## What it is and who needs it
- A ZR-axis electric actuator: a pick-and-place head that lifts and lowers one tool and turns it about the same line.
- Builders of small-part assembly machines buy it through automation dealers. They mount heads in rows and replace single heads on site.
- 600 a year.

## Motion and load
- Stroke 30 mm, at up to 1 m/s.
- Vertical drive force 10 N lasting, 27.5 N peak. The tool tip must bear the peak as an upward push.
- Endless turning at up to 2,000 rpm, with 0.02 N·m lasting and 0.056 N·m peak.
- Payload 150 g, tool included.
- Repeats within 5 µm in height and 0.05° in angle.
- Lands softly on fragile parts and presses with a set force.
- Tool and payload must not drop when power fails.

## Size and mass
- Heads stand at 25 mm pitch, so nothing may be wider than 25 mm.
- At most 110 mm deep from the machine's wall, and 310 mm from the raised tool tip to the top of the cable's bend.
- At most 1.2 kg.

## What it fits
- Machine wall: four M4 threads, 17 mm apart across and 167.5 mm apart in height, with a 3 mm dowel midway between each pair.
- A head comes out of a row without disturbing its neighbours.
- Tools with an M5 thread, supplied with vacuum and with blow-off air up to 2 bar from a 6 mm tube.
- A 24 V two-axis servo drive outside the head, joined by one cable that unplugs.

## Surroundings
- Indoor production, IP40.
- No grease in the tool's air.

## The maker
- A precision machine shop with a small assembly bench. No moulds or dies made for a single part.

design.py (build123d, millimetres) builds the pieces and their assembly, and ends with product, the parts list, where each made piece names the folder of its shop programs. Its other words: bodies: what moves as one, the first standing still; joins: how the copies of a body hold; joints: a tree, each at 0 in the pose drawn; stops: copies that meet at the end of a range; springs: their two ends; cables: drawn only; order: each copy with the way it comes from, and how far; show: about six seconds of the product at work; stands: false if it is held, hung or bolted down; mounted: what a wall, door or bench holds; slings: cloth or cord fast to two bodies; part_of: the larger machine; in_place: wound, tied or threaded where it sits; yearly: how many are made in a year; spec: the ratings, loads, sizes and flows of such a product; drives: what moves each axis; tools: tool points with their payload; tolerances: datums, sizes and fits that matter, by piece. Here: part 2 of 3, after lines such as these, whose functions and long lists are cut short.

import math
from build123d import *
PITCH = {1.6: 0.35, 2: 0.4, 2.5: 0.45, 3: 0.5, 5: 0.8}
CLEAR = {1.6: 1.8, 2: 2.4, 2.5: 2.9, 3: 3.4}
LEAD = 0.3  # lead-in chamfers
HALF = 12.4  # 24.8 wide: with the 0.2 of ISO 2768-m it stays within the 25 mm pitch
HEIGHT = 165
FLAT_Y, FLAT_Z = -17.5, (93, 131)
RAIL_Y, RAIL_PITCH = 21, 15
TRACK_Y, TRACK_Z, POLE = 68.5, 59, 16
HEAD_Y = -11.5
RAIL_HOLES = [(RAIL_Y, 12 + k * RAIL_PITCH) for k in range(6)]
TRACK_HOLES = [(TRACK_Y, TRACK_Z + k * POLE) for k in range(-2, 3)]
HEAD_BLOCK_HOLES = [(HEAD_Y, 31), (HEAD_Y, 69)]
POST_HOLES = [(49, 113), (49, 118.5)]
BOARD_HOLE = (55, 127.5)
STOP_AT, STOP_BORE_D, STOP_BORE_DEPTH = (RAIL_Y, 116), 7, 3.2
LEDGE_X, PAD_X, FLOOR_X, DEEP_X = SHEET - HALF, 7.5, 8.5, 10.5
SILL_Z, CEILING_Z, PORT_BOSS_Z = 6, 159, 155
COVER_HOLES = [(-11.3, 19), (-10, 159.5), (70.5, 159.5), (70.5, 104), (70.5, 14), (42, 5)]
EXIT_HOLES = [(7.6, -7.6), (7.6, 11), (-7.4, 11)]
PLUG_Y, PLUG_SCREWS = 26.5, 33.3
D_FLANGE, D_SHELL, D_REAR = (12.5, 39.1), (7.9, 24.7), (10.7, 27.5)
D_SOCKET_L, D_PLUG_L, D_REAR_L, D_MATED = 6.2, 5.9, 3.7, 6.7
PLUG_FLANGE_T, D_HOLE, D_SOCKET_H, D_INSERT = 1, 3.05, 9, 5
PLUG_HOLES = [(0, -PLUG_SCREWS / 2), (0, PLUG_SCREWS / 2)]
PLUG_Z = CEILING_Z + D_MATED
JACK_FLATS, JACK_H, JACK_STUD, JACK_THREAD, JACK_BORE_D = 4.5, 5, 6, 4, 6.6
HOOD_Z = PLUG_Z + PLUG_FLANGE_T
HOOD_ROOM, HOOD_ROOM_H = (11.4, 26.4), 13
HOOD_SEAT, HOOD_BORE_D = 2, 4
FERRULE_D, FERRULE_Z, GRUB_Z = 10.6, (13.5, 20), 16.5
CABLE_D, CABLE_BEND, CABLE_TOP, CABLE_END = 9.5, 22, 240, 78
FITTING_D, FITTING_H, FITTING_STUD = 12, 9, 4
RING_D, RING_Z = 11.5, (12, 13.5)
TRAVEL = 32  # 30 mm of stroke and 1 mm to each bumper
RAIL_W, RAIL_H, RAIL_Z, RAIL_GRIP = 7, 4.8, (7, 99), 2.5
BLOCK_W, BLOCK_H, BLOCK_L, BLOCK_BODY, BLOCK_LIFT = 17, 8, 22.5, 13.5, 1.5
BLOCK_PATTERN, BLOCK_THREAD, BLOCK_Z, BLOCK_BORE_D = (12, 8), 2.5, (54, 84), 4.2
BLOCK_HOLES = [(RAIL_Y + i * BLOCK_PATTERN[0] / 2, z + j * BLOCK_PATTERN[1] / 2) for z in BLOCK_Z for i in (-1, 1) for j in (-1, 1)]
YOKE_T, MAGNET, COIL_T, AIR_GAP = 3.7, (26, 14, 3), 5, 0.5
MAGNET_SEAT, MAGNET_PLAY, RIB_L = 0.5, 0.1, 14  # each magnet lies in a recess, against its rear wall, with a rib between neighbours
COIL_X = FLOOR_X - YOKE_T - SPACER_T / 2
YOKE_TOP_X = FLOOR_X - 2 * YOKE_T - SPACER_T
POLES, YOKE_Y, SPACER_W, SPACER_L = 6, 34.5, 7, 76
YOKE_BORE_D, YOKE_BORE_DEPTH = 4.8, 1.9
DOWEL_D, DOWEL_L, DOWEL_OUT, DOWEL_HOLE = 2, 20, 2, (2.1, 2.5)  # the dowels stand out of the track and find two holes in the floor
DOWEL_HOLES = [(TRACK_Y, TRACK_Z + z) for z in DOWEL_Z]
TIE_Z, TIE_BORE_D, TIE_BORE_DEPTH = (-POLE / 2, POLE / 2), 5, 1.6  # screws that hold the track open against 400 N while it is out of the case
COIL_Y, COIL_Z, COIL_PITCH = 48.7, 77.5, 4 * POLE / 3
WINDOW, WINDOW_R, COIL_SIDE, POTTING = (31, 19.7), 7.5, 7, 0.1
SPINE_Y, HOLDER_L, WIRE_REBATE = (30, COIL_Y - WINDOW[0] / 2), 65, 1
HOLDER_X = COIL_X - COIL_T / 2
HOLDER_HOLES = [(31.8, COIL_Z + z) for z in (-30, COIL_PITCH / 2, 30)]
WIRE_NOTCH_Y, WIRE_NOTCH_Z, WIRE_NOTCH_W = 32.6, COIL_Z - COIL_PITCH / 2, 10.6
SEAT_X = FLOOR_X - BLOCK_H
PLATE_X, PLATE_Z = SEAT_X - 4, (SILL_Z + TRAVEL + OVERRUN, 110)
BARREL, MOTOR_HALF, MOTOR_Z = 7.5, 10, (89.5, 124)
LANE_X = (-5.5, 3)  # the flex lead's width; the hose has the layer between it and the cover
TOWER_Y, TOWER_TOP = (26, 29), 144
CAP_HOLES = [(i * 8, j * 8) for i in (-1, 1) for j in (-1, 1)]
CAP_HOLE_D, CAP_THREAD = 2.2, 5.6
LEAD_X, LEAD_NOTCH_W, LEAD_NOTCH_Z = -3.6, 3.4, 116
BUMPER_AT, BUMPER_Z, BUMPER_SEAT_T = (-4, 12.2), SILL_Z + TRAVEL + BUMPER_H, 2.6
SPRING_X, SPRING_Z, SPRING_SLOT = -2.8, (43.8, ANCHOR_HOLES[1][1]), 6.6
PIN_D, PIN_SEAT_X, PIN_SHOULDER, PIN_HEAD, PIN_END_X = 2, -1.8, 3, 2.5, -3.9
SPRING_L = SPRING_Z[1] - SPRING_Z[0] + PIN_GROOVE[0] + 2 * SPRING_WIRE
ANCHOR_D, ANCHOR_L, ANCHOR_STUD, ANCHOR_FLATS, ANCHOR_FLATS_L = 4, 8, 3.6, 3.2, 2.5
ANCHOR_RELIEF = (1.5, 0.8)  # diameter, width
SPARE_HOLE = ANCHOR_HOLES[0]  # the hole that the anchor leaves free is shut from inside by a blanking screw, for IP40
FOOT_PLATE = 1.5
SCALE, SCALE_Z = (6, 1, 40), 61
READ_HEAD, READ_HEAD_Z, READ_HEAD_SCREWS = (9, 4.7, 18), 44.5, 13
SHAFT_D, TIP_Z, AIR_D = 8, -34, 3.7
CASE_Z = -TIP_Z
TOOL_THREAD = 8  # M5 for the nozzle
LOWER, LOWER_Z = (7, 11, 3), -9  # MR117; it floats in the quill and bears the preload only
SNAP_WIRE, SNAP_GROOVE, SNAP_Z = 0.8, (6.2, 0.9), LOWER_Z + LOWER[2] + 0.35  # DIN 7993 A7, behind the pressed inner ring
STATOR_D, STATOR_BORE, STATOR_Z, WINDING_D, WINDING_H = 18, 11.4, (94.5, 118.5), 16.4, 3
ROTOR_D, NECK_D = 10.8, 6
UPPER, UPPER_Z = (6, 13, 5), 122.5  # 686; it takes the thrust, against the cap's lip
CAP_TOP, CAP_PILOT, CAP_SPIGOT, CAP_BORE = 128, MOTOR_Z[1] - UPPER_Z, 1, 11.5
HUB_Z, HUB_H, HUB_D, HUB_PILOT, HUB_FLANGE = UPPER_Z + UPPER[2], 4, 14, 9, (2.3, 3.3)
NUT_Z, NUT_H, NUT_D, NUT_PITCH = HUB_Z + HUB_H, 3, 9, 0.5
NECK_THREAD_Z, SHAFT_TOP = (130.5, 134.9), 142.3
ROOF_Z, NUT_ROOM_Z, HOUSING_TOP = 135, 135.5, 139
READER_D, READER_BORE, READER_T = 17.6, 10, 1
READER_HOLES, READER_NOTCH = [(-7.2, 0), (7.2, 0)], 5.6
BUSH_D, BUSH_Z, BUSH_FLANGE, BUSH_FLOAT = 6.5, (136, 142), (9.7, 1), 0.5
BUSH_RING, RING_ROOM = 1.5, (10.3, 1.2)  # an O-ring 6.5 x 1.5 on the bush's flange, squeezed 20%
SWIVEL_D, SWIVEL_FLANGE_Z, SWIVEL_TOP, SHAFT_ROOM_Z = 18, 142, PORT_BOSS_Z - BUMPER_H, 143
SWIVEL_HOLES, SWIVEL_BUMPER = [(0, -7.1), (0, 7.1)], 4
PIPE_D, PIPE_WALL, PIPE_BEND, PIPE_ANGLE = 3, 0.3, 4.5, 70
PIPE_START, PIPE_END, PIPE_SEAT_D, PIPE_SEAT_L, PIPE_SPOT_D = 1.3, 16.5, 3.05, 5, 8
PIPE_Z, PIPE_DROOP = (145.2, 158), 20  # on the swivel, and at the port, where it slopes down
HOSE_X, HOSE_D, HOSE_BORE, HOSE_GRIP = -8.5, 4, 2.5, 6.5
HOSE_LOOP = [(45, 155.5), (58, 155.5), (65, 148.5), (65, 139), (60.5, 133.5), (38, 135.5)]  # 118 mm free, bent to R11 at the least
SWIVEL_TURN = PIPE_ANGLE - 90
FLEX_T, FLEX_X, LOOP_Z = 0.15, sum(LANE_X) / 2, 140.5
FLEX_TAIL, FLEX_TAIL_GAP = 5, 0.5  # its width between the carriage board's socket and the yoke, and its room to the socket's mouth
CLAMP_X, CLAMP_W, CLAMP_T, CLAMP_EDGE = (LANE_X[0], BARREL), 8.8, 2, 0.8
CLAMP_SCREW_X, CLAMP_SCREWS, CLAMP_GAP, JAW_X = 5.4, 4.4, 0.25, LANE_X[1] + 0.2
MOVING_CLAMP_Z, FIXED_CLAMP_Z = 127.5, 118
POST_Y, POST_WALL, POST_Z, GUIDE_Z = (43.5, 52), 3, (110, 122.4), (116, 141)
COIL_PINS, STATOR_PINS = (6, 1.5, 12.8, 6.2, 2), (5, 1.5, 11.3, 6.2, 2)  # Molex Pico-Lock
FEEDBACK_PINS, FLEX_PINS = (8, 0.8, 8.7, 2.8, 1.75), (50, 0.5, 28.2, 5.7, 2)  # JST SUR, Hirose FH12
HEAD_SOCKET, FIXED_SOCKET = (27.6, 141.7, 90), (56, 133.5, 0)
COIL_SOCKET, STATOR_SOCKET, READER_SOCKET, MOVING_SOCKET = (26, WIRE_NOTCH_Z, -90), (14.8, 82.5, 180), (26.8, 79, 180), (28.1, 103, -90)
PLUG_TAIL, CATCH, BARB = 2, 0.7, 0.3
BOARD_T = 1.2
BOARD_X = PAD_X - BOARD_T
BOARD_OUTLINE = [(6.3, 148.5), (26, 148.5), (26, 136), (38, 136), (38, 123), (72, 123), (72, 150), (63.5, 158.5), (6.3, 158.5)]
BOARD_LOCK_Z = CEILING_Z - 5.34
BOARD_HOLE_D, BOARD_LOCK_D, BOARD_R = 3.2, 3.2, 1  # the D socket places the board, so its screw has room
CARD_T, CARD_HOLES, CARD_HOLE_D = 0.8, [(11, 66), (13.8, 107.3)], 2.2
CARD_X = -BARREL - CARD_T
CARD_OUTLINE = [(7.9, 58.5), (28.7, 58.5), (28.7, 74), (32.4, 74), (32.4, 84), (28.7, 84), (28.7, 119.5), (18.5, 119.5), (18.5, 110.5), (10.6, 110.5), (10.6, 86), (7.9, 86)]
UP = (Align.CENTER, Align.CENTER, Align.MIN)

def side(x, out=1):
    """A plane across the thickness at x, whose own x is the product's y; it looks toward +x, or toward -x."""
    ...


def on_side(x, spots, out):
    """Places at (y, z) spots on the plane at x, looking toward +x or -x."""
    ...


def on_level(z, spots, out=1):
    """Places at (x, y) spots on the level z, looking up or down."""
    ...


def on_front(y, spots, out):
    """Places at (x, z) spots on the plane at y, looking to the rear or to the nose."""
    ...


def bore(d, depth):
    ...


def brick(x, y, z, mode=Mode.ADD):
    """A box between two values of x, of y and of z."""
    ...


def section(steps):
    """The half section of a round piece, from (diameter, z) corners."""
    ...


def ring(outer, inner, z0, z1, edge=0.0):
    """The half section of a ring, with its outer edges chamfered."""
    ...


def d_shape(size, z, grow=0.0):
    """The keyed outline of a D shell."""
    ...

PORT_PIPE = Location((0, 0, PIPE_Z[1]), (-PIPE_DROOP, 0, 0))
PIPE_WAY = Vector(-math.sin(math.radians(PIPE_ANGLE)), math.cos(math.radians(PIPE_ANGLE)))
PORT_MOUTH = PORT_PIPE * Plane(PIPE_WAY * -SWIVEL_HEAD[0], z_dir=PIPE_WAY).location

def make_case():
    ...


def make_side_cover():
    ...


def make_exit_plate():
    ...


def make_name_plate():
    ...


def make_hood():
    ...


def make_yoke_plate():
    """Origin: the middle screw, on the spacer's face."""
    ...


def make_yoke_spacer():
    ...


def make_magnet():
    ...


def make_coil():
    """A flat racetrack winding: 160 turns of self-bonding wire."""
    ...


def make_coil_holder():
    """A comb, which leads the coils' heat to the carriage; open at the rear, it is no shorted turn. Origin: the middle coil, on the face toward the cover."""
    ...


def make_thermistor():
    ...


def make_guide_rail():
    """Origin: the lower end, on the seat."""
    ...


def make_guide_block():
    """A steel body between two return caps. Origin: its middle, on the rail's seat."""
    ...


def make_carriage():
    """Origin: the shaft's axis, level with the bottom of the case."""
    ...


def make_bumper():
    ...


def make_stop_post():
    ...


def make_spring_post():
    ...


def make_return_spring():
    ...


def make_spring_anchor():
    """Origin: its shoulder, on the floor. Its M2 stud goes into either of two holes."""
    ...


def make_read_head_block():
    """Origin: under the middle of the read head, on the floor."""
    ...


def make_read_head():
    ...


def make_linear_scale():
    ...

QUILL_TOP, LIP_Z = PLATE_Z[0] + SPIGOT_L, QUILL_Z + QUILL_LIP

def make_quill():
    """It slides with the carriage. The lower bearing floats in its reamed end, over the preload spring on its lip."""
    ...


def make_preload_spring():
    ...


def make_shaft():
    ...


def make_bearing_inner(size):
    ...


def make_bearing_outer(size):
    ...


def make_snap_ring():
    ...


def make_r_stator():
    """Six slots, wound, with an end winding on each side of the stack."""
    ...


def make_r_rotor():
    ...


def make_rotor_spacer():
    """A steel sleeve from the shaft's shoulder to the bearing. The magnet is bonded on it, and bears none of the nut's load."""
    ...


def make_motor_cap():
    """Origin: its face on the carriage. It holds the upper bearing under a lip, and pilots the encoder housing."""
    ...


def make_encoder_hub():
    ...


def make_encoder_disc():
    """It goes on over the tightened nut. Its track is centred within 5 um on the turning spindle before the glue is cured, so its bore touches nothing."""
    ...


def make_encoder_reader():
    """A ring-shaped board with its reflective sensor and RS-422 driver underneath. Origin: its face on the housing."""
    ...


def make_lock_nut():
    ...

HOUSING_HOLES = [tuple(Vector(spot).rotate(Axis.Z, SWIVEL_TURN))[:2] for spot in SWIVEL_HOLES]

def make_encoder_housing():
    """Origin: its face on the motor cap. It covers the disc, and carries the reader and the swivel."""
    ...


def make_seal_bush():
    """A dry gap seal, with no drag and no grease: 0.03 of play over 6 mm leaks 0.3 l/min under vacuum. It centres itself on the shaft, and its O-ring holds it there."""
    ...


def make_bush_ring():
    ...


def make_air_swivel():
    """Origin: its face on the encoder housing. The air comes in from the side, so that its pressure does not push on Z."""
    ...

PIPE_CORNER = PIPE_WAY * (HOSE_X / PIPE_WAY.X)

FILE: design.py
def make_air_pipe():
    """Origin: on the shaft's axis. It is bonded in up to its bend."""
    with BuildPart() as pipe:
        with BuildLine() as path:
            FilletPolyline(PIPE_WAY * PIPE_START, PIPE_CORNER, (HOSE_X, PIPE_END), radius=PIPE_BEND)
        with BuildSketch(Plane(PIPE_WAY * PIPE_START, z_dir=PIPE_WAY)):
            Circle(PIPE_D / 2)
            Circle(PIPE_D / 2 - PIPE_WALL, mode=Mode.SUBTRACT)
        sweep(path=path.line)
    return pipe.part


SWIVEL_PIPE = Location((0, 0, PIPE_Z[0]))
HOSE_ENDS = [Plane(place * Plane((HOSE_X, PIPE_END, 0), x_dir=(1, 0, 0), z_dir=(0, 1, 0)).location) for place in (PORT_PIPE, SWIVEL_PIPE)]


def make_air_hose():
    """Heat-set in this loop, it adds 0.25 N over the stroke. Its ends are stretched over the pipes."""
    start, end = HOSE_ENDS
    with BuildPart() as hose:
        with BuildLine() as path:
            Spline(start.origin, *[(HOSE_X, *spot) for spot in HOSE_LOOP], end.origin, tangents=(start.z_dir, -end.z_dir))
        with BuildSketch(start):
            Circle(HOSE_D / 2)
            Circle(HOSE_BORE / 2, mode=Mode.SUBTRACT)
        sweep(path=path.line)
        with BuildSketch(*HOSE_ENDS):
            Circle(HOSE_D / 2 + 0.15)
            Circle(PIPE_D / 2, mode=Mode.SUBTRACT)
        extrude(amount=-HOSE_GRIP)
    return hose.part


def make_air_fitting():
    with BuildPart() as fitting:
        revolve(section([(2.5, -FITTING_STUD), (5, -FITTING_STUD), (5, 0), (FITTING_D - 1, 0), (FITTING_D, 0.5), (FITTING_D, FITTING_H - 0.8), (FITTING_D - 1.6, FITTING_H),
                         (8.6, FITTING_H), (8.6, FITTING_H - 2), (9.6, FITTING_H - 2), (9.6, FITTING_H - 3), (6.1, FITTING_H - 3), (6.1, 1), (2.5, 1)]), Axis.Z)
    return fitting.part


def make_release_ring():
    with BuildPart() as ring_:
        revolve(section([(6.1, FITTING_H - 3), (9.6, FITTING_H - 3), (9.6, FITTING_H - 2), (8.6, FITTING_H - 2), (8.6, RING_Z[0]), (RING_D - 0.6, RING_Z[0]), (RING_D, RING_Z[0] + LEAD), (RING_D, RING_Z[1] - LEAD),
                         (RING_D - 0.6, RING_Z[1]), (7, RING_Z[1]), (6.1, RING_Z[1] - 0.5)]), Axis.Z)
    return ring_.part


# ---------------------------------------------------------------- electrics

def make_cable_clamp():
    """Origin: on the wall, level with the shaft's axis. Its jaw lies on the flex lead, and both lips are eased."""
    with BuildPart() as clamp:
        brick(CLAMP_X, (-CLAMP_W / 2, CLAMP_W / 2), (0, CLAMP_T))
        chamfer(clamp.edges().filter_by(Axis.X).group_by(Axis.Z)[0], CLAMP_EDGE)
        brick((CLAMP_X[0], JAW_X), (-CLAMP_W, CLAMP_W), (0, CLAMP_GAP), Mode.SUBTRACT)
        with Locations((CLAMP_SCREW_X, 0, CLAMP_T)), GridLocations(1, CLAMP_SCREWS, 1, 2):
            bore(CAP_HOLE_D, CLAMP_T)
    return clamp.part


def make_cable_post():
    """Origin: on the floor, at the clamp's face and height. Its own x runs to the nose. Its wall backs the fixed leg of the flex lead."""
    (z0, z1), (g0, g1) = ([z - FIXED_CLAMP_Z for z in span] for span in (POST_Z, GUIDE_Z))
    near, top = FLOOR_X - LANE_X[1], FLOOR_X - LANE_X[0]
    with BuildPart() as post:
        with BuildSketch(side(0)) as wall:
            Polygon((z0, 0), (z1, 0), (z1, near), (g1, near), (g1, top), (g0, top), (g0, near), (z0, near), align=None)
            fillet([v for v in wall.vertices() if v.Y == near and v.X in (z1, g0)], 1.6)
        extrude(amount=-POST_WALL)
        brick((POST_Y[0] - POST_Y[1], 0), (z0, z1), (0, FOOT_PLATE))
        with Locations(*[(POST_Y[0] - y, z - FIXED_CLAMP_Z, FOOT_PLATE) for y, z in POST_HOLES]):
            bore(CLEAR[2], FOOT_PLATE)
        with Locations(*on_side(0, [(k * CLAMP_SCREWS / 2, FLOOR_X - CLAMP_SCREW_X) for k in (-1, 1)], 1)):
            bore(2, POST_WALL)
    return post.part


def on_board(spot, screw=BOARD_HOLE):
    """(y, z) as a board's own x and y, from its screw."""
    return screw[0] - spot[0], spot[1] - screw[1]


def make_interface_board():
    with BuildPart() as board:
        with BuildSketch() as outline:
            Polygon(*[on_board(p) for p in BOARD_OUTLINE[::-1]], align=None)
            fillet(outline.vertices(), BOARD_R)
            Circle(BOARD_HOLE_D / 2, mode=Mode.SUBTRACT)
            with Locations(*[on_board((PLUG_Y + y, BOARD_LOCK_Z)) for _, y in PLUG_HOLES]):
                Circle(BOARD_LOCK_D / 2, mode=Mode.SUBTRACT)
        extrude(amount=BOARD_T)
    return board.part


def make_carriage_board():
    with BuildPart() as board:
        with BuildSketch() as outline:
            Polygon(*[on_board(p, CARD_HOLES[0]) for p in CARD_OUTLINE[::-1]], align=None)
            fillet(outline.vertices(), BOARD_R)
            with Locations(*[on_board(p, CARD_HOLES[0]) for p in CARD_HOLES]):
                Circle(CARD_HOLE_D / 2, mode=Mode.SUBTRACT)
        extrude(amount=CARD_T)
    return board.part


def make_d_socket():
    """Right-angle socket with two M3 inserts and two board locks. Origin: the middle of its flange's face."""
    w, l = D_FLANGE[0] / 2, D_FLANGE[1] / 2
    with BuildPart() as socket:
        brick((-w, BOARD_X), (-l, l), (-D_INSERT / 2, 0))
        brick((1 - w, BOARD_X), (-l, l), (-D_INSERT, 0))
        brick((1 - w, BOARD_X), (-13, 13), (-D_SOCKET_H, 0))
        brick((BOARD_X - 2.5, BOARD_X), (-l, l), (-D_SOCKET_H, 0))
        extrude(d_shape(D_SHELL, 0), D_SOCKET_L)
        with Locations(*on_side(BOARD_X, [(y, BOARD_LOCK_Z - CEILING_Z) for _, y in PLUG_HOLES], 1)):
            Cylinder(1.55, BOARD_T + 0.8, align=UP)
        with Locations(*PLUG_HOLES):
            bore(3, D_INSERT)
    return socket.part


def make_jack_post():
    with BuildPart() as post:
        with BuildSketch():
            RegularPolygon(JACK_FLATS / 2, 6, major_radius=False)
        extrude(amount=JACK_H)
        revolve(section([*shank(3, JACK_STUD), (3, 0), (0, 0)]), Axis.Z)
        with Locations((0, 0, JACK_H)):
            bore(2, JACK_THREAD)
    return post.part


def make_d_plug():
    """Origin: the middle of its flange, on the jack posts."""
    with BuildPart() as plug:
        with BuildSketch():
            RectangleRounded(*D_FLANGE, 1)
            with Locations(*PLUG_HOLES):
                Circle(D_HOLE / 2, mode=Mode.SUBTRACT)
        extrude(amount=PLUG_FLANGE_T)
        extrude(d_shape(D_SHELL, -D_PLUG_L, 0.5), D_PLUG_L)
        extrude(d_shape(D_SHELL, -D_PLUG_L, 0.04), D_PLUG_L, mode=Mode.SUBTRACT)
        extrude(d_shape(D_REAR, PLUG_FLANGE_T), D_REAR_L)
        with Locations((0, 0, PLUG_FLANGE_T)):  # solder cups
            Box(5.4, 20.5, 6, align=UP)
    return plug.part


def make_cable():
    top, end = CABLE_TOP - HOOD_Z, CABLE_END - PLUG_Y
    with BuildPart() as cable:
        with BuildLine(Plane.YZ) as path:
            FilletPolyline((0, HOOD_ROOM_H), (0, top), (end, top), radius=CABLE_BEND)
        with BuildSketch(Plane.XY.offset(HOOD_ROOM_H)):
            Circle(CABLE_D / 2)
        sweep(path=path.line)
    return cable.part


def make_cable_ferrule():
    with BuildPart() as ferrule:
        revolve(ring(FERRULE_D, CABLE_D, *FERRULE_Z), Axis.Z)
    return ferrule.part


def make_side_socket(pins):
    """A locking socket that lies on the board, with a keyway and a window for each barb. Origin: its mouth, which looks toward -y."""
    *_, width, depth, height = pins
    w, well = width / 2 - 1, 0.7 * depth
    with BuildPart() as socket:
        brick((-width / 2, width / 2), (0, depth), (0, height))
        brick((-w, w), (0, well), (0.3, height - 0.4), Mode.SUBTRACT)
        brick((-1, 1), (0, CATCH), (0.3, height), Mode.SUBTRACT)
        brick((-w - 0.5, w + 0.5), (CATCH - 0.05, CATCH + 1.1), (0.3, height), Mode.SUBTRACT)
    return socket.part


def make_side_plug(pins):
    *_, width, depth, height = pins
    w = width / 2 - 1.03
    flank = [(w, -PLUG_TAIL), (w, CATCH), (w + BARB, CATCH), (w, CATCH + 1), (w, 0.7 * depth)]
    with BuildPart() as plug:
        with BuildSketch(Plane.XY.offset(0.32)):
            Polygon(*flank, *[(-x, y) for x, y in flank[::-1]], align=None)
        extrude(amount=height - 0.74)
        brick((-0.9, 0.9), (-PLUG_TAIL, CATCH), (0.32, height))
    return plug.part


def make_flex_socket():
    """Origin: its mouth, which looks toward -y."""
    count, pitch, width, depth, height = FLEX_PINS
    with BuildPart() as socket:
        brick((-width / 2, width / 2), (0, depth), (0, height))
        brick((-(count + 1) * pitch / 2, (count + 1) * pitch / 2), (0, 3.5), (height / 2 - FLEX_T, height / 2 + FLEX_T), Mode.SUBTRACT)
    return socket.part


# ---------------------------------------------------------------- standard parts

HEADS = {1.6: (3, 1.5), 2: (3.8, 1.5), 2.5: (4.5, 2), 3: (5.5, 2.5)}  # ISO 4762: head, key


def key_socket(z, key, depth):
    with BuildSketch(Plane.XY.offset(z - depth)) as hexagon:
        RegularPolygon(key / 2, 6, major_radius=False)
    return hexagon.sketch


def shank(d, length):
    return [(0, -length), (0.76 * d, -length), (d, 0.12 * d - length)]


def make_cap_screw(d, length):
    head, key = HEADS[d]
    with BuildPart() as screw:
        revolve(section([*shank(d, length), (d, 0), (head, 0), (head, 0.9 * d), (head - 0.15 * d, d), (0, d)]), Axis.Z)
        extrude(key_socket(d, key, 0.55 * d), d, mode=Mode.SUBTRACT)
    return screw.part


def make_countersunk_screw(d, length):
    with BuildPart() as screw:
        revolve(section([*shank(d, length), (d, -0.62 * d), (2.24 * d, 0), (0, 0)]), Axis.Z)
        extrude(key_socket(0, 1.3, 0.85), d, mode=Mode.SUBTRACT)
    return screw.part


def make_button_screw(d, length):
    with BuildPart() as screw:
        revolve(section([*shank(d, length), (d, 0), (4.7, 0), (4.7, 0.2), (4.3, 0.56), (3.3, 1.05), (1.9, 1.4), (0, 1.4)]), Axis.Z)
        extrude(key_socket(1.4, 1.5, 0.85), d, mode=Mode.SUBTRACT)
    return screw.part


def make_set_screw(d, length):
    with BuildPart() as screw:
        revolve(section([*shank(d, length), (d, 0), (0, 0)]), Axis.Z)
        extrude(key_socket(0, 1.5, 1.2), d, mode=Mode.SUBTRACT)
    return screw.part


def make_dowel(d, length):
    with BuildPart() as dowel:
        revolve(ring(d, 0, 0, length, 0.2), Axis.Z)
    return dowel.part


# ---------------------------------------------------------------- assembly

HOME = Location((0, 0, CASE_Z))


def axial(z):
    """On the shaft's axis."""
    return HOME * Location((0, 0, z))


def inward(x, spot):
    """Standing on a face that looks toward the cover, its own y upward."""
    return HOME * Plane((x, *spot), x_dir=(0, -1, 0), z_dir=(-1, 0, 0)).location


def outward(x, spot):
    """Standing on a face that looks toward the floor, its own y upward."""
    return HOME * on_side(x, [spot], 1)[0]


def seated(x, socket):
    """A socket's place on a board whose face lies at x."""
    return inward(x, socket[:2]) * Rot(0, 0, socket[2])


def point(x, y, z):
    return [x, y, z + CASE_Z]


MAGNET_SPOTS = [(COIL_Y, TRACK_Z + (k - (POLES - 1) / 2) * POLE) for k in range(POLES)]
MAGNET_X = (FLOOR_X - YOKE_T + MAGNET_SEAT, YOKE_TOP_X + YOKE_T - MAGNET_SEAT)
THERMISTOR_X = HOLDER_X + (COIL_T - WIRE_REBATE) / 2

if __name__ == "__main__":
    yoke, magnet, block, coil = make_yoke_plate(), make_magnet(), make_guide_block(), make_coil()
    bumper, pipe, clamp, dowel, jack_post = make_bumper(), make_air_pipe(), make_cable_clamp(), make_dowel(DOWEL_D, DOWEL_L), make_jack_post()
    flex_socket, feedback_socket, feedback_plug = make_flex_socket(), make_side_socket(FEEDBACK_PINS), make_side_plug(FEEDBACK_PINS)
    m2x5, m2x6, m2x12, m2x20 = (make_cap_screw(2, length) for length in (5, 6, 12, 20))
    track_screw, reader_screw = make_cap_screw(2.5, 20), make_cap_screw(1.6, 4)
    button, tie, sunk = make_button_screw(2.5, 5), make_button_screw(2.5, 6), make_countersunk_screw(2, 5)
    at_plug, at_hood = HOME * Location((0, PLUG_Y, PLUG_Z)), HOME * Location((0, PLUG_Y, HOOD_Z))
    at_swivel = axial(HOUSING_TOP) * Rot(0, 0, SWIVEL_TURN)
    at_clamps = [HOME * on_front(TOWER_Y[1], [(0, MOVING_CLAMP_Z)], 1)[0], HOME * on_front(POST_Y[0], [(0, FIXED_CLAMP_Z)], -1)[0]]
    flipped = Plane((YOKE_TOP_X + YOKE_T, TRACK_Y, TRACK_Z), x_dir=(0, 1, 0), z_dir=(-1, 0, 0)).location
    assembly = Compound(children=[
        HOME * make_case(),  # Case-1
        HOME * Location((-HALF, 0, 0)) * make_side_cover(),  # Side cover-1
        *[inward(-HALF, spot) * sunk for spot in COVER_HOLES],  # Cover screw
        HOME * make_exit_plate(),  # Exit plate-1
        *[HOME * place * sunk for place in on_level(0, EXIT_HOLES, -1)],  # Cover screw
        HOME * on_front(FLAT_Y, [(0, sum(FLAT_Z) / 2)], -1)[0] * make_name_plate(),  # Name plate-1

        inward(FLOOR_X, (RAIL_Y, RAIL_Z[0])) * make_guide_rail(),  # Guide rail-1
        *[inward(FLOOR_X - RAIL_GRIP, spot) * m2x6 for spot in RAIL_HOLES],  # Rail screw
        *[inward(FLOOR_X, (RAIL_Y, z)) * block for z in BLOCK_Z],  # Guide block
        outward(FLOOR_X - YOKE_T, (TRACK_Y, TRACK_Z)) * yoke,  # Yoke plate-1
        HOME * flipped * yoke,  # Yoke plate-2
        inward(FLOOR_X - YOKE_T, (TRACK_Y, TRACK_Z)) * make_yoke_spacer(),  # Yoke spacer-1
        *[inward(FLOOR_X + DOWEL_OUT, spot) * dowel for spot in DOWEL_HOLES],  # Track dowel
        *[outward(FLOOR_X - TIE_BORE_DEPTH, (TRACK_Y, TRACK_Z + z)) * tie for z in TIE_Z],  # Yoke screw
        *[inward(YOKE_TOP_X + TIE_BORE_DEPTH, (TRACK_Y, TRACK_Z + z)) * tie for z in TIE_Z],  # Yoke screw
        *[inward(MAGNET_X[0], spot) * magnet for spot in MAGNET_SPOTS],  # Magnet
        *[outward(MAGNET_X[1], spot) * magnet for spot in MAGNET_SPOTS],  # Magnet
        *[inward(YOKE_TOP_X + YOKE_BORE_DEPTH, spot) * track_screw for spot in TRACK_HOLES],  # Track screw

        HOME * make_carriage(),  # Carriage-1
        *[inward(PLATE_X, spot) * m2x6 for spot in BLOCK_HOLES],  # Block screw
        outward(HOLDER_X, (COIL_Y, COIL_Z)) * make_coil_holder(),  # Coil holder-1
        *[outward(HOLDER_X, (COIL_Y, COIL_Z + k * COIL_PITCH)) * coil for k in (-1, 0, 1)],  # Motor coil
        HOME * on_front(WIRE_NOTCH_Y, [(THERMISTOR_X, WIRE_NOTCH_Z)], -1)[0] * make_thermistor(),  # Coil thermistor-1
        *[inward(LANE_X[0], spot) * m2x6 for spot in HOLDER_HOLES],  # Holder screw
        at_swivel * Location((SWIVEL_BUMPER, 0, SWIVEL_TOP - HOUSING_TOP)) * bumper,  # Bumper-1
        HOME * on_level(BUMPER_Z, [BUMPER_AT], -1)[0] * bumper,  # Bumper-2
        inward(PAD_X, STOP_AT) * make_stop_post(),  # Stop post-1
        outward(HALF - STOP_BORE_DEPTH, STOP_AT) * make_cap_screw(3, 8),  # Stop screw-1
        inward(FLOOR_X, (RAIL_Y, SPRING_Z[1])) * make_spring_anchor(),  # Spring anchor-1
        inward(FLOOR_X, SPARE_HOLE) * make_cap_screw(2, 3),  # Blanking screw-1
        inward(PIN_SEAT_X, (RAIL_Y, SPRING_Z[0])) * make_spring_post(),  # Spring post-1
        HOME * Location((SPRING_X, RAIL_Y, (sum(SPRING_Z) - SPRING_L) / 2), (0, 0, 90)) * make_return_spring(),  # Return spring-1
        HOME * Location((0, -BARREL, SCALE_Z)) * make_linear_scale(),  # Linear encoder scale-1
        inward(FLOOR_X, (HEAD_Y, READ_HEAD_Z)) * make_read_head_block(),  # Read head block-1
        *[inward(FLOOR_X - FOOT_PLATE, spot) * button for spot in HEAD_BLOCK_HOLES],  # Button screw
        inward(READ_HEAD[0] / 2, (HEAD_Y, READ_HEAD_Z)) * make_read_head(),  # Linear encoder read head-1
        *[inward(-READ_HEAD[0] / 2, (HEAD_Y, READ_HEAD_Z + k * READ_HEAD_SCREWS / 2)) * m2x12 for k in (-1, 1)],  # Read head screw

        HOME * make_quill(),  # Quill-1
        axial(LIP_Z) * make_preload_spring(),  # Preload spring-1
        HOME * make_shaft(),  # Shaft-1
        axial(LOWER_Z) * make_bearing_inner(LOWER),  # Lower bearing inner ring-1
        axial(LOWER_Z) * make_bearing_outer(LOWER),  # Lower bearing outer ring-1
        axial(SNAP_Z) * make_snap_ring(),  # Snap ring-1
        axial(STATOR_Z[0]) * make_r_stator(),  # R motor stator-1
        axial(STATOR_Z[0]) * make_r_rotor(),  # R motor rotor-1
        axial(STATOR_Z[0]) * make_rotor_spacer(),  # Rotor spacer-1
        axial(MOTOR_Z[1]) * make_motor_cap(),  # Motor cap-1
        axial(UPPER_Z) * make_bearing_inner(UPPER),  # Upper bearing inner ring-1
        axial(UPPER_Z) * make_bearing_outer(UPPER),  # Upper bearing outer ring-1
        axial(HUB_Z) * make_encoder_hub(),  # Encoder hub-1
        axial(HUB_Z + HUB_FLANGE[1]) * make_encoder_disc(),  # Encoder disc-1
        axial(NUT_Z) * make_lock_nut(),  # Lock nut-1
        axial(CAP_TOP) * make_encoder_housing(),  # Encoder housing-1
        axial(ROOF_Z) * make_encoder_reader(),  # Encoder reader-1
        *[HOME * place * reader_screw for place in on_level(ROOF_Z - READER_T, READER_HOLES, -1)],  # Reader screw
        *[HOME * place * m2x20 for place in on_level(HOUSING_TOP, CAP_HOLES)],  # Housing screw

        axial(HOUSING_TOP) * make_seal_bush(),  # Seal bush-1
        axial(HOUSING_TOP + BUSH_FLANGE[1] + RING_ROOM[1] / 2) * make_bush_ring(),  # Bush O-ring-1
        at_swivel * make_air_swivel(),  # Air swivel-1
        *[HOME * place * m2x6 for place in on_level(SWIVEL_FLANGE_Z, HOUSING_HOLES)],  # Swivel screw
        HOME * SWIVEL_PIPE * pipe,  # Air pipe-1
        HOME * PORT_PIPE * pipe,  # Air pipe-2
        HOME * make_air_hose(),  # Air hose-1
        axial(HEIGHT) * make_air_fitting(),  # Air fitting-1
        axial(HEIGHT) * make_release_ring(),  # Release ring-1

        inward(FLOOR_X, (POST_Y[0], FIXED_CLAMP_Z)) * make_cable_post(),  # Cable post-1
        *[inward(FLOOR_X - FOOT_PLATE, spot) * m2x5 for spot in POST_HOLES],  # Foot screw
        *[place * clamp for place in at_clamps],  # Cable clamp
        *[place * Location((CLAMP_SCREW_X, k * CLAMP_SCREWS / 2, CLAMP_T)) * m2x5 for place in at_clamps for k in (-1, 1)],  # Clamp screw
        inward(-BARREL, CARD_HOLES[0]) * make_carriage_board(),  # Carriage board-1
        *[inward(CARD_X, spot) * m2x5 for spot in CARD_HOLES],  # Board screw
        seated(CARD_X, MOVING_SOCKET) * flex_socket,  # Flex socket-1
        seated(CARD_X, COIL_SOCKET) * make_side_socket(COIL_PINS),  # Motor socket-1
        seated(CARD_X, COIL_SOCKET) * make_side_plug(COIL_PINS),  # Motor plug-1
        seated(CARD_X, STATOR_SOCKET) * make_side_socket(STATOR_PINS),  # Stator socket-1
        seated(CARD_X, STATOR_SOCKET) * make_side_plug(STATOR_PINS),  # Stator plug-1
        seated(CARD_X, READER_SOCKET) * feedback_socket,  # R feedback socket-1
        seated(CARD_X, READER_SOCKET) * feedback_plug,  # R feedback plug-1
        inward(PAD_X, BOARD_HOLE) * make_interface_board(),  # Interface board-1
        inward(BOARD_X, BOARD_HOLE) * button,  # Button screw-3
        seated(BOARD_X, FIXED_SOCKET) * flex_socket,  # Flex socket-2
        seated(BOARD_X, HEAD_SOCKET) * feedback_socket,  # Z feedback socket-1
        seated(BOARD_X, HEAD_SOCKET) * feedback_plug,  # Z feedback plug-1
        HOME * Location((0, PLUG_Y, CEILING_Z)) * make_d_socket(),  # D socket-1
        *[at_plug * place * jack_post for place in on_level(-JACK_H, PLUG_HOLES)],  # Jack post
        at_plug * make_d_plug(),  # D plug-1
        at_hood * make_hood(),  # Hood-1
        at_hood * make_cable(),  # Hybrid cable-1
        at_hood * make_cable_ferrule(),  # Cable ferrule-1
        at_hood * on_front(FERRULE_D / 2 + 8, [(0, GRUB_Z)], 1)[0] * make_set_screw(3, 8),  # Ferrule screw-1
        *[at_hood * place * m2x6 for place in on_level(HOOD_SEAT, PLUG_HOLES)],  # Hood screw
    ])


# ---------------------------------------------------------------- leads

def course(corners, radius):
    """The points of a lead along straight runs between corners (body, x, y, z), each corner bent to the radius."""
    spots = [Vector(point(*c[1:])) for c in corners]
    ways = [(b - a).normalized() for a, b in zip(spots, spots[1:])]
    points = [(corners[0][0], spots[0], ways[0])]
    for corner, spot, before, after in zip(corners[1:], spots[1:], ways, ways[1:]):
        reach = radius * math.tan(math.radians(before.get_angle(after)) / 2)
        points += [(corner[0], spot - before * reach, before), (corner[0], spot + after * reach, after)] if reach > 0.01 else [(corner[0], spot, before)]
    points.append((corners[-1][0], spots[-1], ways[-1]))
    return [[body, [round(v, 3) for v in spot], [round(v, 3) for v in way]] for body, spot, way in points]


def lead(body, d, finish, corners):
    return {"d": d, "finish": finish, "through": course([(body, *p) for p in corners], 3 * d)}


def pin_of(pins, k):
    """How far a pin lies from the middle of its socket."""
    return (k - (pins[0] - 1) / 2) * pins[1]


def flex_limb(layer, pin):
    """The flex lead is polyimide with one layer of 18 um rolled copper, bent 0.13% in its R7 loop, where it lies between two walls.
    Two limbs, 8.5 wide, lie on each other: the phases, and the signals under a ground screen. Below the moving clamp they are cut to a narrow tail,
    plated up to 35 um, which turns to lie level with the socket and passes the yoke."""
    inset, tail_y = (layer + 0.5) * FLEX_T, MOVING_SOCKET[0] + FLEX_TAIL_GAP + FLEX_TAIL / 2
    moving, fixed, under = TOWER_Y[1] + inset, POST_Y[0] - inset, GUIDE_Z[0] - 1.5 - inset
    y, z, low, high = FIXED_SOCKET[0] + pin_of(FLEX_PINS, pin), MOVING_SOCKET[1] - pin_of(FLEX_PINS, pin), BOARD_X - FLEX_PINS[4] / 2, CARD_X - FLEX_PINS[4] / 2
    mouth_z = FIXED_SOCKET[1]
    tail = [(low, y, mouth_z), (low, y, mouth_z - 2), (LANE_X[1], y, mouth_z - 4), (LANE_X[1], y, POST_Z[1] + 2), (FLEX_X, POST_Y[0] + 5, under), (FLEX_X, fixed, under), (FLEX_X, fixed, POST_Z[1])]
    loop = [["case", point(FLEX_X, fixed, LOOP_Z), [0, 0, 1]], ["carriage", point(FLEX_X, moving, LOOP_Z), [0, 0, -1]]]
    run = [(FLEX_X, moving, MOVING_CLAMP_Z + CLAMP_W / 2), (FLEX_X, moving, MOVING_CLAMP_Z - 6), (high, tail_y, MOVING_CLAMP_Z - 12), (high, tail_y, z), (high, MOVING_SOCKET[0], z)]
    return {"d": FLEX_T, "finish": "#c8781e plastic", "through": course([("case", *p) for p in tail], 1) + loop + course([("carriage", *p) for p in run], 1)}


WIRE_D, PAIR_D = 0.8, 0.5  # a phase wire, and a thermistor's twisted pair
PLUG_X, REBATE_WIRE_X, COIL_FRONT = CARD_X - 0.8, COIL_X + (COIL_T - WIRE_REBATE) / 2, SPINE_Y[1] + POTTING


def coil_wire(coil, pin, y):
    """From a coil's front edge along the holder's rebate, and up through the notch to its plug."""
    z, start = COIL_SOCKET[1] + pin_of(COIL_PINS, pin), COIL_Z + coil * COIL_PITCH
    toward = math.copysign(1, z - start)
    return lead("carriage", WIRE_D, "brown plastic", [(REBATE_WIRE_X, COIL_FRONT, start - toward), (REBATE_WIRE_X, y, start + 2 * toward), (REBATE_WIRE_X + LEAD, y, z), (PLUG_X, y, z), (PLUG_X, COIL_SOCKET[0] + PLUG_TAIL, z)])


def stator_wire(k, d, pin):
    """From the winding through its notch, up onto the carriage board and down it to the plug."""
    z, y, end, x = STATOR_Z[1] + WINDING_H - 0.6 - k * WIRE_D, 19.5 - k * WIRE_D, STATOR_SOCKET[0] + pin_of(STATOR_PINS, pin), CARD_X - 0.6
    corners = [(LEAD_X, math.sqrt((WINDING_D / 2) ** 2 - LEAD_X ** 2), z), (LEAD_X, 12.8, z), (x, 12.8, z), (x, y, z), (x, y, 100), (x, end, 90), (x, end, STATOR_SOCKET[1] + PLUG_TAIL)]
    return lead("carriage", d, "blue plastic", corners)


FLEX_LEAD = [flex_limb(0, 19), flex_limb(1, 44)]
COIL_LEADS = [coil_wire(-1, 0, 31), coil_wire(0, 5, 31.6), coil_wire(1, 4, 30.7),
              lead("carriage", PAIR_D, "white plastic", [(THERMISTOR_X, WIRE_NOTCH_Y, WIRE_NOTCH_Z), (THERMISTOR_X, 30.7, WIRE_NOTCH_Z), (PLUG_X, 30.7, WIRE_NOTCH_Z), (PLUG_X, COIL_SOCKET[0] + PLUG_TAIL, WIRE_NOTCH_Z)])]
STAR_LINKS = [lead("carriage", WIRE_D, "black plastic", [(REBATE_WIRE_X, SPINE_Y[1] - WIRE_D / 2, COIL_Z + k * COIL_PITCH + 2 * way * (1 - 2 * abs(k))) for k in (0, way)]) for way in (-1, 1)]
STATOR_LEADS = [*[stator_wire(k, WIRE_D, 4 - k) for k in range(3)], stator_wire(3, PAIR_D, 0.5)]
READER_LEAD = lead("carriage", 1.4, "grey plastic", [(0, READER_D / 2, ROOF_Z - 0.8), (0, 14.6, ROOF_Z - 0.8), (PLUG_X, 14.6, 132), (PLUG_X, 20.7, 126), (PLUG_X, 20.7, 88.5),
                                                     (PLUG_X, READER_SOCKET[0], 83), (PLUG_X, READER_SOCKET[0], READER_SOCKET[1] + PLUG_TAIL)])
# Eight cores of AWG 36, 0.39 over their insulation, as the SUR plug takes them; tacked to the front wall and the floor with silicone
HEAD_LEAD_X, HEAD_LEAD_Y, HEAD_LEAD_Z = DEEP_X - 1, -13, 147
HEAD_LEAD = lead("case", 1.8, "black rubber", [(0, HEAD_LEAD_Y, READ_HEAD_Z + READ_HEAD[2] / 2), (0, HEAD_LEAD_Y, 110), (HEAD_LEAD_X, HEAD_LEAD_Y, 130), (HEAD_LEAD_X, HEAD_LEAD_Y, HEAD_LEAD_Z),
                                               (HEAD_LEAD_X, 12, HEAD_LEAD_Z), (BOARD_X - 1, 17, HEAD_SOCKET[1]), (BOARD_X - 1, HEAD_SOCKET[0] - PLUG_TAIL, HEAD_SOCKET[1])])

HOOD_LEADS = [{"d": 1.2, "finish": "black plastic", "through": [["case", point(0, PLUG_Y + k * 2.6, HOOD_Z + HOOD_ROOM_H), [0, 0, -1]], ["case", point(0, PLUG_Y + k * 4, HOOD_Z + 6), [0, 0, -1]]]} for k in (-1, 0, 1)]


def copies(name, first, last=None):
    return [f"{name}-{k}" for k in (range(first, last + 1) if last else range(1, first + 1))]


def put(names, way, travel=30):
    return {"put": [names] if isinstance(names, str) else names, "from": way, "travel": travel}


def tapped(d, start, end, pitch=None):
    return {"male": False, "d": d, "pitch": pitch or PITCH[d], "from": start, "to": end}


def made(folder, material, finish, **more):
    return {"folder": folder, "material": material, "finish": finish, **more}


def bought(name, material, finish, grams, **more):
    return {"bought": name, "material": material, "finish": finish, "grams": grams, **more}


COVER_SIDE, FLOOR_SIDE, ABOVE, BELOW, FRONT, REAR = [-1, 0, 0], [1, 0, 0], [0, 0, 1], [0, 0, -1], [0, -1, 0], [0, 1, 0]
ALLOY, SHEET_ALLOY, STAINLESS, SATIN = "aluminium 6061-T6", "aluminium 5052-H32", "stainless steel 303", "anodised aluminium"
HARDENING = "stainless steel 420"
R_MOTOR = "frameless brushless motor 18 x 30 with NTC thermistor, 24 V, 0.02 N m, 0.056 N m peak, 1 A"
R_ENCODER = "optical kit encoder 4096 lines with index, RS-422, 5 V"
FITTING = "push-in fitting M5 for 6 mm tube, with gasket"
CARD_PLUGS = ["Motor plug-1", "Stator plug-1", "R feedback plug-1"]
CARD_SOCKETS, BOARD_SOCKETS = ["Motor socket-1", "Stator socket-1", "R feedback socket-1", "Flex socket-1"], ["D socket-1", "Z feedback socket-1", "Flex socket-2"]

product = {
    "name": "ZR-axis electric actuator (linear-rotary pick-and-place robot head)",
    "yearly": 600,
    "pieces": {
        "Case": made("case", ALLOY, SATIN),
        "Side cover": made("side_cover", SHEET_ALLOY, SATIN),
        "Exit plate": made("exit_plate", SHEET_ALLOY, SATIN),
        "Name plate": made("name_plate", SHEET_ALLOY, SATIN),
        "Hood": made("hood", ALLOY, SATIN),
        "Yoke plate": made("yoke_plate", "mild steel S235", "nickel"),
        "Yoke spacer": made("yoke_spacer", "mild steel S235", "nickel"),
        "Carriage": made("carriage", ALLOY, "black anodised aluminium"),
        "Coil holder": made("coil_holder", ALLOY, "black anodised aluminium"),
        "Stop post": made("stop_post", STAINLESS, "stainless steel"),
        "Spring anchor": made("spring_anchor", STAINLESS, "stainless steel", threads=[{"male": True, "d": 2, "pitch": PITCH[2], "from": [0, 0, -ANCHOR_STUD], "to": [0, 0, -ANCHOR_RELIEF[1]]}]),
        "Spring post": made("spring_post", STAINLESS, "stainless steel"),
        "Return spring": made("return_spring", "spring steel", "steel"),
        "Read head block": made("read_head_block", ALLOY, "black anodised aluminium"),
        "Quill": made("quill", "aluminium 7075-T6", SATIN),
        "Preload spring": made("preload_spring", "spring steel", "steel"),
        "Shaft": made("shaft", HARDENING, "stainless steel", threads=[{"male": True, "d": NECK_D, "pitch": NUT_PITCH, "from": [0, 0, NECK_THREAD_Z[1]], "to": [0, 0, NECK_THREAD_Z[0]]},
                                                                       tapped(5, [0, 0, TIP_Z], [0, 0, TIP_Z + TOOL_THREAD])]),
        "Rotor spacer": made("rotor_spacer", HARDENING, "stainless steel"),
        "Motor cap": made("motor_cap", ALLOY, "black anodised aluminium"),
        "Encoder hub": made("encoder_hub", ALLOY, "aluminium"),
        "Lock nut": made("lock_nut", STAINLESS, "stainless steel", threads=[tapped(NECK_D, [0, 0, 0], [0, 0, NUT_H], NUT_PITCH)]),
        "Encoder housing": made("encoder_housing", ALLOY, "black anodised aluminium"),
        "Air swivel": made("air_swivel", ALLOY, "black anodised aluminium"),
        "Seal bush": made("seal_bush", "phosphor bronze", "bronze"),
        "Air pipe": made("air_pipe", "stainless steel 304", "stainless steel"),
        "Cable post": made("cable_post", ALLOY, "black anodised aluminium"),
        "Cable clamp": made("cable_clamp", ALLOY, "black anodised aluminium"),
        "Interface board": made("interface_board", "FR4", "green plastic"),
        "Carriage board": made("carriage_board", "FR4", "green plastic"),
        "Guide rail": bought("linear guide rail MGN7 x 92, stainless", "stainless steel 420", "steel", 20),
        "Guide block": bought("linear guide block MGN7C, light preload", "stainless steel 420", "steel", 10, threads=[
            tapped(2, [i * BLOCK_PATTERN[0] / 2, j * BLOCK_PATTERN[1] / 2, BLOCK_H], [i * BLOCK_PATTERN[0] / 2, j * BLOCK_PATTERN[1] / 2, BLOCK_H - BLOCK_THREAD]) for i in (-1, 1) for j in (-1, 1)]),
        "Magnet": bought("NdFeB block magnet N48H 26 x 14 x 3", "neodymium", "nickel", 8.2),
        "Motor coil": bought("air-core linear motor coil, 160 turns, 1.4 ohm, 24 V, 1.2 A, 3.3 A peak", "copper", "copper", 14.5),
        "Coil thermistor": bought("glass bead NTC thermistor 10k with leads", "glass", "black plastic", 0.01),
        "Bumper": bought("push-in polyurethane bumper 7 x 7", "TPU", "black rubber", 0.3),
        "Linear encoder scale": bought("glass encoder scale 40 x 6 with reference mark, 20 um lines", "glass", "gold", 0.6),
        "Linear encoder read head": bought("optical linear encoder read head, 0.5 um, RS-422, 5 V 0.5 W", ALLOY, "dark grey paint", 3),
        "Lower bearing inner ring": bought("ball bearing MR117ZZ 7 x 11 x 3, MC6 play", "bearing steel 100Cr6", "steel", 0.4),
        "Lower bearing outer ring": bought("ball bearing MR117ZZ 7 x 11 x 3, MC6 play", "bearing steel 100Cr6", "steel", 0.7),
        "Snap ring": bought("round wire snap ring DIN 7993 A7", "spring steel", "steel", 0.08, flexible=True),
        "Upper bearing inner ring": {"bought": "BEARING 686"},
        "Upper bearing outer ring": {"bought": "BEARING 686"},
        "R motor stator": bought(R_MOTOR, "electrical steel M270-35A", "copper", 25),
        "R motor rotor": bought(R_MOTOR, "neodymium", "nickel", 8.6),
        "Encoder disc": bought(R_ENCODER, "glass", "chrome", 0.2),
        "Encoder reader": bought(R_ENCODER, "FR4", "green plastic", 0.5),
        "Bush O-ring": {"bought": "ORING 6.5x1.5", "material": "rubber FKM"},
        "Air hose": bought("soft polyurethane air hose 4 x 2.5, 6 bar", "TPU", "clear", 1.2, tube=HOSE_D, flexible=True),
        "Air fitting": bought(FITTING, "brass C360", "chrome", 5.5, threads=[{"male": True, "d": 5, "pitch": PITCH[5], "from": [0, 0, 0], "to": [0, 0, -FITTING_STUD]}]),
        "Release ring": bought(FITTING, "brass C360", "dark chrome", 1.5),
        "D socket": bought("HD D-sub socket, 26 pins, right angle, M3 inserts, 3 A a pin", "PBT-GF30", "nickel", 11, threads=[tapped(3, [*spot, 0], [*spot, -D_INSERT]) for spot in PLUG_HOLES]),
        "Jack post": bought("hexagon jack post 4.5 x 5, M3 stud, M2 hole", "brass C360", "nickel", 0.9, threads=[
            {"male": True, "d": 3, "pitch": PITCH[3], "from": [0, 0, 0], "to": [0, 0, -JACK_STUD]}, tapped(2, [0, 0, JACK_H], [0, 0, JACK_H - JACK_THREAD])]),
        "D plug": bought("HD D-sub plug, 26 pins, solder cups, 3 A a pin", "steel DC01", "nickel", 7),
        "Motor socket": bought("Pico-Lock socket, 6 pins, 3.5 A", "PA6-GF30", "black plastic", 0.3),
        "Motor plug": bought("Pico-Lock plug, 6 pins, 3.5 A", "PA6-GF30", "black plastic", 0.2),
        "Stator socket": bought("Pico-Lock socket, 5 pins, 3.5 A", "PA6-GF30", "black plastic", 0.3),
        "Stator plug": bought("Pico-Lock plug, 5 pins, 3.5 A", "PA6-GF30", "black plastic", 0.2),
        **{f"{axis} feedback socket": bought("JST SUR socket, 8 pins, side entry", "PA6", "ivory plastic", 0.1) for axis in "RZ"},
        **{f"{axis} feedback plug": bought("JST SUR plug, 8 pins, for AWG 32 to 36", "PA6", "white plastic", 0.05) for axis in "RZ"},
        "Flex socket": bought("Hirose FH12 flex socket, 50 pins, 0.5 A a pin", "PA6-GF30", "ivory plastic", 0.6),
        "Hybrid cable": bought("shielded hybrid servo cable 9.5 mm, PUR, 6 x 0.34 mm2 and 8 pairs", "TPU", "#f0621c plastic", 13),
        "Cable ferrule": bought("crimp ferrule for 9.5 mm shielded cable", "brass C260", "nickel", 1),
        "Track dowel": {"bought": "ISO2338 2x20"},
        "Cover screw": {"bought": "ISO10642 M2x5", "finish": "stainless steel"},
        "Rail screw": {"bought": "ISO4762 M2x6"},
        "Block screw": {"bought": "ISO4762 M2x6"},
        "Holder screw": {"bought": "ISO4762 M2x6"},
        "Board screw": {"bought": "ISO4762 M2x5"},
        "Foot screw": {"bought": "ISO4762 M2x5"},
        "Blanking screw": {"bought": "ISO4762 M2x3"},
        "Clamp screw": {"bought": "ISO4762 M2x5"},
        "Read head screw": {"bought": "ISO4762 M2x12"},
        "Hood screw": {"bought": "ISO4762 M2x6", "finish": "stainless steel"},
        "Housing screw": {"bought": "ISO4762 M2x20"},
        "Swivel screw": {"bought": "ISO4762 M2x6"},
        "Track screw": {"bought": "ISO4762 M2.5x20"},
        "Stop screw": {"bought": "ISO4762 M3x8"},
        "Reader screw": {"bought": "ISO4762 M1.6x4"},
        "Button screw": {"bought": "ISO7380 M2.5x5"},
        "Yoke screw": {"bought": "ISO7380 M2.5x6"},
        "Ferrule screw": {"bought": "ISO4026 M3x8"},
    },
    "bodies": {
        "case": ["Case-1"],
        "carriage": ["Carriage-1", *copies("Guide block", 2), *copies("Block screw", 8), "Coil holder-1", *copies("Motor coil", 3), "Coil thermistor-1", *copies("Holder screw", 3), *copies("Bumper", 2),
                     "Spring post-1", "Linear encoder scale-1", "Quill-1", "Preload spring-1", "Lower bearing outer ring-1", "Upper bearing outer ring-1", "R motor stator-1", "Motor cap-1",
                     "Encoder housing-1", "Encoder reader-1", *copies("Reader screw", 2), *copies("Housing screw", 4), "Seal bush-1", "Bush O-ring-1", "Air swivel-1", *copies("Swivel screw", 2),
                     "Air pipe-1", "Cable clamp-1", *copies("Clamp screw", 2), "Carriage board-1", *copies("Board screw", 2), *CARD_SOCKETS, *CARD_PLUGS],
        "spindle": ["Shaft-1", "Lower bearing inner ring-1", "Snap ring-1", "Upper bearing inner ring-1", "R motor rotor-1", "Rotor spacer-1", "Encoder hub-1", "Encoder disc-1", "Lock nut-1"],
    },
    "joins": [
        ["Name plate-1", "Case-1", "glue"],
        *[[f"Magnet-{k + 1}", f"Yoke plate-{k // POLES + 1}", "glue"] for k in range(2 * POLES)],  # poles alternate along a yoke, and unlike poles face each other
        *[[name, "Yoke spacer-1", "press"] for name in copies("Track dowel", 2)],  # m6 in H7, a light drive fit; floor and cover shut them in
        *[[name, "Coil holder-1", "glue"] for name in (*copies("Motor coil", 3), "Coil thermistor-1")],  # potted, with the wires in their rebate
        ["Bumper-1", "Air swivel-1", "press"], ["Bumper-2", "Carriage-1", "press"],
        *[[name, "Carriage-1", "glue"] for name in ("Quill-1", "R motor stator-1", "Linear encoder scale-1", "Spring post-1")],  # the glass scale on elastic tape
        ["Lower bearing inner ring-1", "Shaft-1", "press"], ["Snap ring-1", "Shaft-1", "snap"], ["Upper bearing outer ring-1", "Motor cap-1", "glue"],
        ["R motor rotor-1", "Rotor spacer-1", "glue"], ["Encoder disc-1", "Encoder hub-1", "glue"],
        ["Air pipe-1", "Air swivel-1", "glue"], ["Air pipe-2", "Case-1", "glue"],
        *[["Air hose-1", name, "press"] for name in copies("Air pipe", 2)],
        *[[name, "Interface board-1", "solder"] for name in BOARD_SOCKETS],
        *[[name, "Carriage board-1", "solder"] for name in CARD_SOCKETS],
        *[[f"{name} plug-1", f"{name} socket-1", "snap"] for name in ("Motor", "Stator", "R feedback", "Z feedback")],
        ["Cable ferrule-1", "Hybrid cable-1", "crimp"], ["D plug-1", "Hood-1", "glue"],
    ],
    "joints": [
        {"name": "Z", "type": "slide", "on": "case", "moves": "carriage", "at": point(SEAT_X, RAIL_Y, sum(BLOCK_Z) / 2), "axis": [0, 0, 1], "range": [-TRAVEL, 0]},
        {"name": "R", "type": "hinge", "on": "carriage", "moves": "spindle", "at": point(0, 0, LOWER_Z), "axis": [0, 0, 1]},
    ],
    "stops": [{"joint": "Z", "at": 0, "between": ["Bumper-1", "Case-1"]}, {"joint": "Z", "at": -TRAVEL, "between": ["Bumper-2", "Case-1"]}],
    "springs": [{"copy": "Return spring-1", "from": ["carriage", point(SPRING_X, RAIL_Y, (sum(SPRING_Z) - SPRING_L) / 2)], "to": ["case", point(SPRING_X, RAIL_Y, (sum(SPRING_Z) + SPRING_L) / 2)]},
                {"copy": "Preload spring-1", "from": ["carriage", point(0, 0, LIP_Z)], "to": ["carriage", point(0, 0, LOWER_Z)]}],
    "slings": [["Air hose-1", "case", "carriage"]],
    "drives": [
        {"joint": "Z", "by": ["Magnet-3", "Motor coil-1"], "rated": 10, "peak": 27.5, "speed": 1000, "brake": False},
        {"joint": "R", "by": ["R motor stator-1", "R motor rotor-1"], "rated": 0.02, "peak": 0.056, "speed": 12000, "brake": False},
    ],
    "tools": [{"on": "Shaft-1", "at": point(0, 0, TIP_Z), "payload_kg": 0.15}],
    # The two-axis servo drive stands outside. Its stop input cuts both power stages, and the spring then holds Z up; there is no brake or fan.
    # At power-up Z rests on its upper bumper, at a phase angle that the drive has stored; R runs free, and finds its phase by aligning.
    # Z phases, 24 V, 1.2 A and 3.3 A peak: drive, hybrid cable, two D pins a phase, interface board, seven flex pins a phase, carriage board, motor plug, three coils in star.
    # R phases, 24 V, 1.0 A and 2.8 A peak: drive, hybrid cable, one D pin a phase, interface board, six flex pins a phase, carriage board, stator plug, stator.
    # Encoder rail, 5 V 0.25 A from the drive: hybrid cable, D pins, fuse, suppressor and filter on the interface board, Z feedback plug and flex lead.
    # Z read head: its own eight-core lead, Z feedback plug, three RS-422 pairs to the drive's Z input.
    # R reader: its own eight-core lead, R feedback plug, three RS-422 pairs in the screened limb of the flex lead, and on to the drive's R input.
    # Thermistors of the coil pack and the stator: their motor's plug, the screened limb, one D pin each, the drive's two cut-out inputs (100 C).
    # Shield: ferrule, its set screw, hood, hood screws, jack posts, case. The jack posts' seats in the case are masked against the anodising.
    "cables": [*FLEX_LEAD, *COIL_LEADS, *STAR_LINKS, *STATOR_LEADS, READER_LEAD, HEAD_LEAD, *HOOD_LEADS],
    "order": [
        {"put": ["Case-1"]},
        {"group": "read head", "steps": [{"put": ["Read head block-1"]}, put("Linear encoder read head-1", COVER_SIDE, 15), put(copies("Read head screw", 2), COVER_SIDE, 15)]},
        put("@read head", COVER_SIDE), put(copies("Button screw", 2), COVER_SIDE),
        {"group": "board", "steps": [{"put": ["Interface board-1"]}, put(BOARD_SOCKETS, COVER_SIDE, 10)]},
        {"put": ["@board"], "path": [[-0.8, 0, 0], [0, 0, -D_SOCKET_L - 0.5], [-30, 0, 0]]}, put(copies("Jack post", 2), ABOVE, 15), put("Button screw-3", COVER_SIDE),
        {"put": ["Z feedback plug-1"], "path": [[0, -3, 0], [-30, 0, 0]]},
        put("Guide rail-1", COVER_SIDE), put(copies("Rail screw", 6), COVER_SIDE),
        {"group": "first yoke", "steps": [{"put": ["Yoke plate-1"]}, put(copies("Magnet", POLES), COVER_SIDE, 10)]},
        {"group": "second yoke", "steps": [{"put": ["Yoke plate-2"]}, put(copies("Magnet", POLES + 1, 2 * POLES), FLOOR_SIDE, 10)]},
        {"group": "track", "steps": [  # in a jig that holds the yokes apart
            {"put": ["Yoke spacer-1"]}, put(copies("Track dowel", 2), COVER_SIDE, 20), put("@first yoke", FLOOR_SIDE, 10), put(copies("Yoke screw", 2), FLOOR_SIDE, 10),
            put("@second yoke", COVER_SIDE, 10), put(copies("Yoke screw", 3, 4), COVER_SIDE, 10)]},
        put("@track", COVER_SIDE), put(copies("Track screw", 5), COVER_SIDE),
        {"group": "coil pack", "steps": [{"put": ["Coil holder-1"]}, put(copies("Motor coil", 3), REAR, 30), put("Coil thermistor-1", FRONT, 10)]},
        {"put": ["@coil pack"], "path": [[0, -WINDOW[0], 0], [-30, 0, 0]]},  # it has no iron, and lies in the gap until its screws lift it to the carriage
        *[{"put": [f"Guide block-{k + 1}"], "path": [[0, 0, RAIL_Z[1] + BLOCK_L / 2 + 1 - z], [-30, 0, 0]]} for k, z in enumerate(BLOCK_Z)],
        {"group": "rotor", "steps": [{"put": ["Rotor spacer-1"]}, put("R motor rotor-1", BELOW)]},
        {"group": "cap", "steps": [{"put": ["Motor cap-1"]}, put(["Upper bearing inner ring-1", "Upper bearing outer ring-1"], BELOW, 15)]},
        {"group": "spindle", "steps": [
            {"put": ["Shaft-1"]}, put(["Lower bearing inner ring-1", "Lower bearing outer ring-1"], ABOVE, 160), put("Snap ring-1", ABOVE, 155), put("@rotor", ABOVE, 55), put("@cap", ABOVE),
            put("Encoder hub-1", ABOVE, 20), put("Lock nut-1", ABOVE, 15), put("Encoder disc-1", ABOVE, 15)]},
        {"group": "housing", "steps": [{"put": ["Encoder housing-1"]}, put("Encoder reader-1", BELOW, 15), put(copies("Reader screw", 2), BELOW, 15)]},
        {"group": "swivel", "steps": [{"put": ["Air swivel-1"]}, put("Air pipe-1", list(PIPE_WAY), 10), put("Bumper-1", ABOVE, 10)]},
        {"group": "carriage", "steps": [
            {"put": ["Carriage-1"]}, put("Spring post-1", COVER_SIDE, 15), put("Bumper-2", BELOW, 10), put("Quill-1", BELOW), put("R motor stator-1", ABOVE, 45),
            put("Preload spring-1", ABOVE, 150), put("@spindle", ABOVE, 170), put("@housing", ABOVE, 20), put(copies("Housing screw", 4), ABOVE),
            put("Seal bush-1", ABOVE, 10), put("Bush O-ring-1", ABOVE, 10), put("@swivel", ABOVE, 10), put(copies("Swivel screw", 2), ABOVE, 15),
            put("Linear encoder scale-1", FRONT, 10), put("Cable clamp-1", REAR, 10), put(copies("Clamp screw", 2), REAR, 10)]},
        put("@carriage", COVER_SIDE), put(copies("Block screw", 8), COVER_SIDE), put(copies("Holder screw", 3), COVER_SIDE),
        put("Stop post-1", COVER_SIDE), put("Stop screw-1", FLOOR_SIDE, 15),
        put("Exit plate-1", BELOW, 40), put(copies("Cover screw", 7, 9), BELOW, 10),
        put("Blanking screw-1", COVER_SIDE), put("Spring anchor-1", COVER_SIDE), put("Return spring-1", COVER_SIDE, 15),
        {"group": "fixed clamp", "steps": [{"put": ["Cable post-1"]}, put("Cable clamp-2", FRONT, 10), put(copies("Clamp screw", 3, 4), FRONT, 10)]},
        put("@fixed clamp", COVER_SIDE), put(copies("Foot screw", 2), COVER_SIDE),
        {"group": "carriage board", "steps": [{"put": ["Carriage board-1"]}, put(CARD_SOCKETS, COVER_SIDE, 10)]},
        put("@carriage board", COVER_SIDE, 10), put(copies("Board screw", 2), COVER_SIDE, 15),
        {"put": ["Motor plug-1"], "path": [[0, 5, 0], [-10, 0, 0]]}, {"put": ["Stator plug-1", "R feedback plug-1"], "path": [[0, 0, 5], [-10, 0, 0]]},
        put("Air pipe-2", list(Plane(PORT_MOUTH).z_dir), 15), {"put": ["Air hose-1"], "in_place": "threaded"},
        put(["Air fitting-1", "Release ring-1"], ABOVE, 15),
        put("Side cover-1", COVER_SIDE, 10), put(copies("Cover screw", 6), COVER_SIDE, 10),
        # The ferrule is crimped and the plug soldered with the cable pushed out under the hood, then drawn back; both are put in place
        {"group": "hood", "steps": [{"put": ["Hood-1"]}, put("Hybrid cable-1", ABOVE, 20), put("Cable ferrule-1", BELOW), put("Ferrule screw-1", REAR, 15), put("D plug-1", BELOW, 15)]},
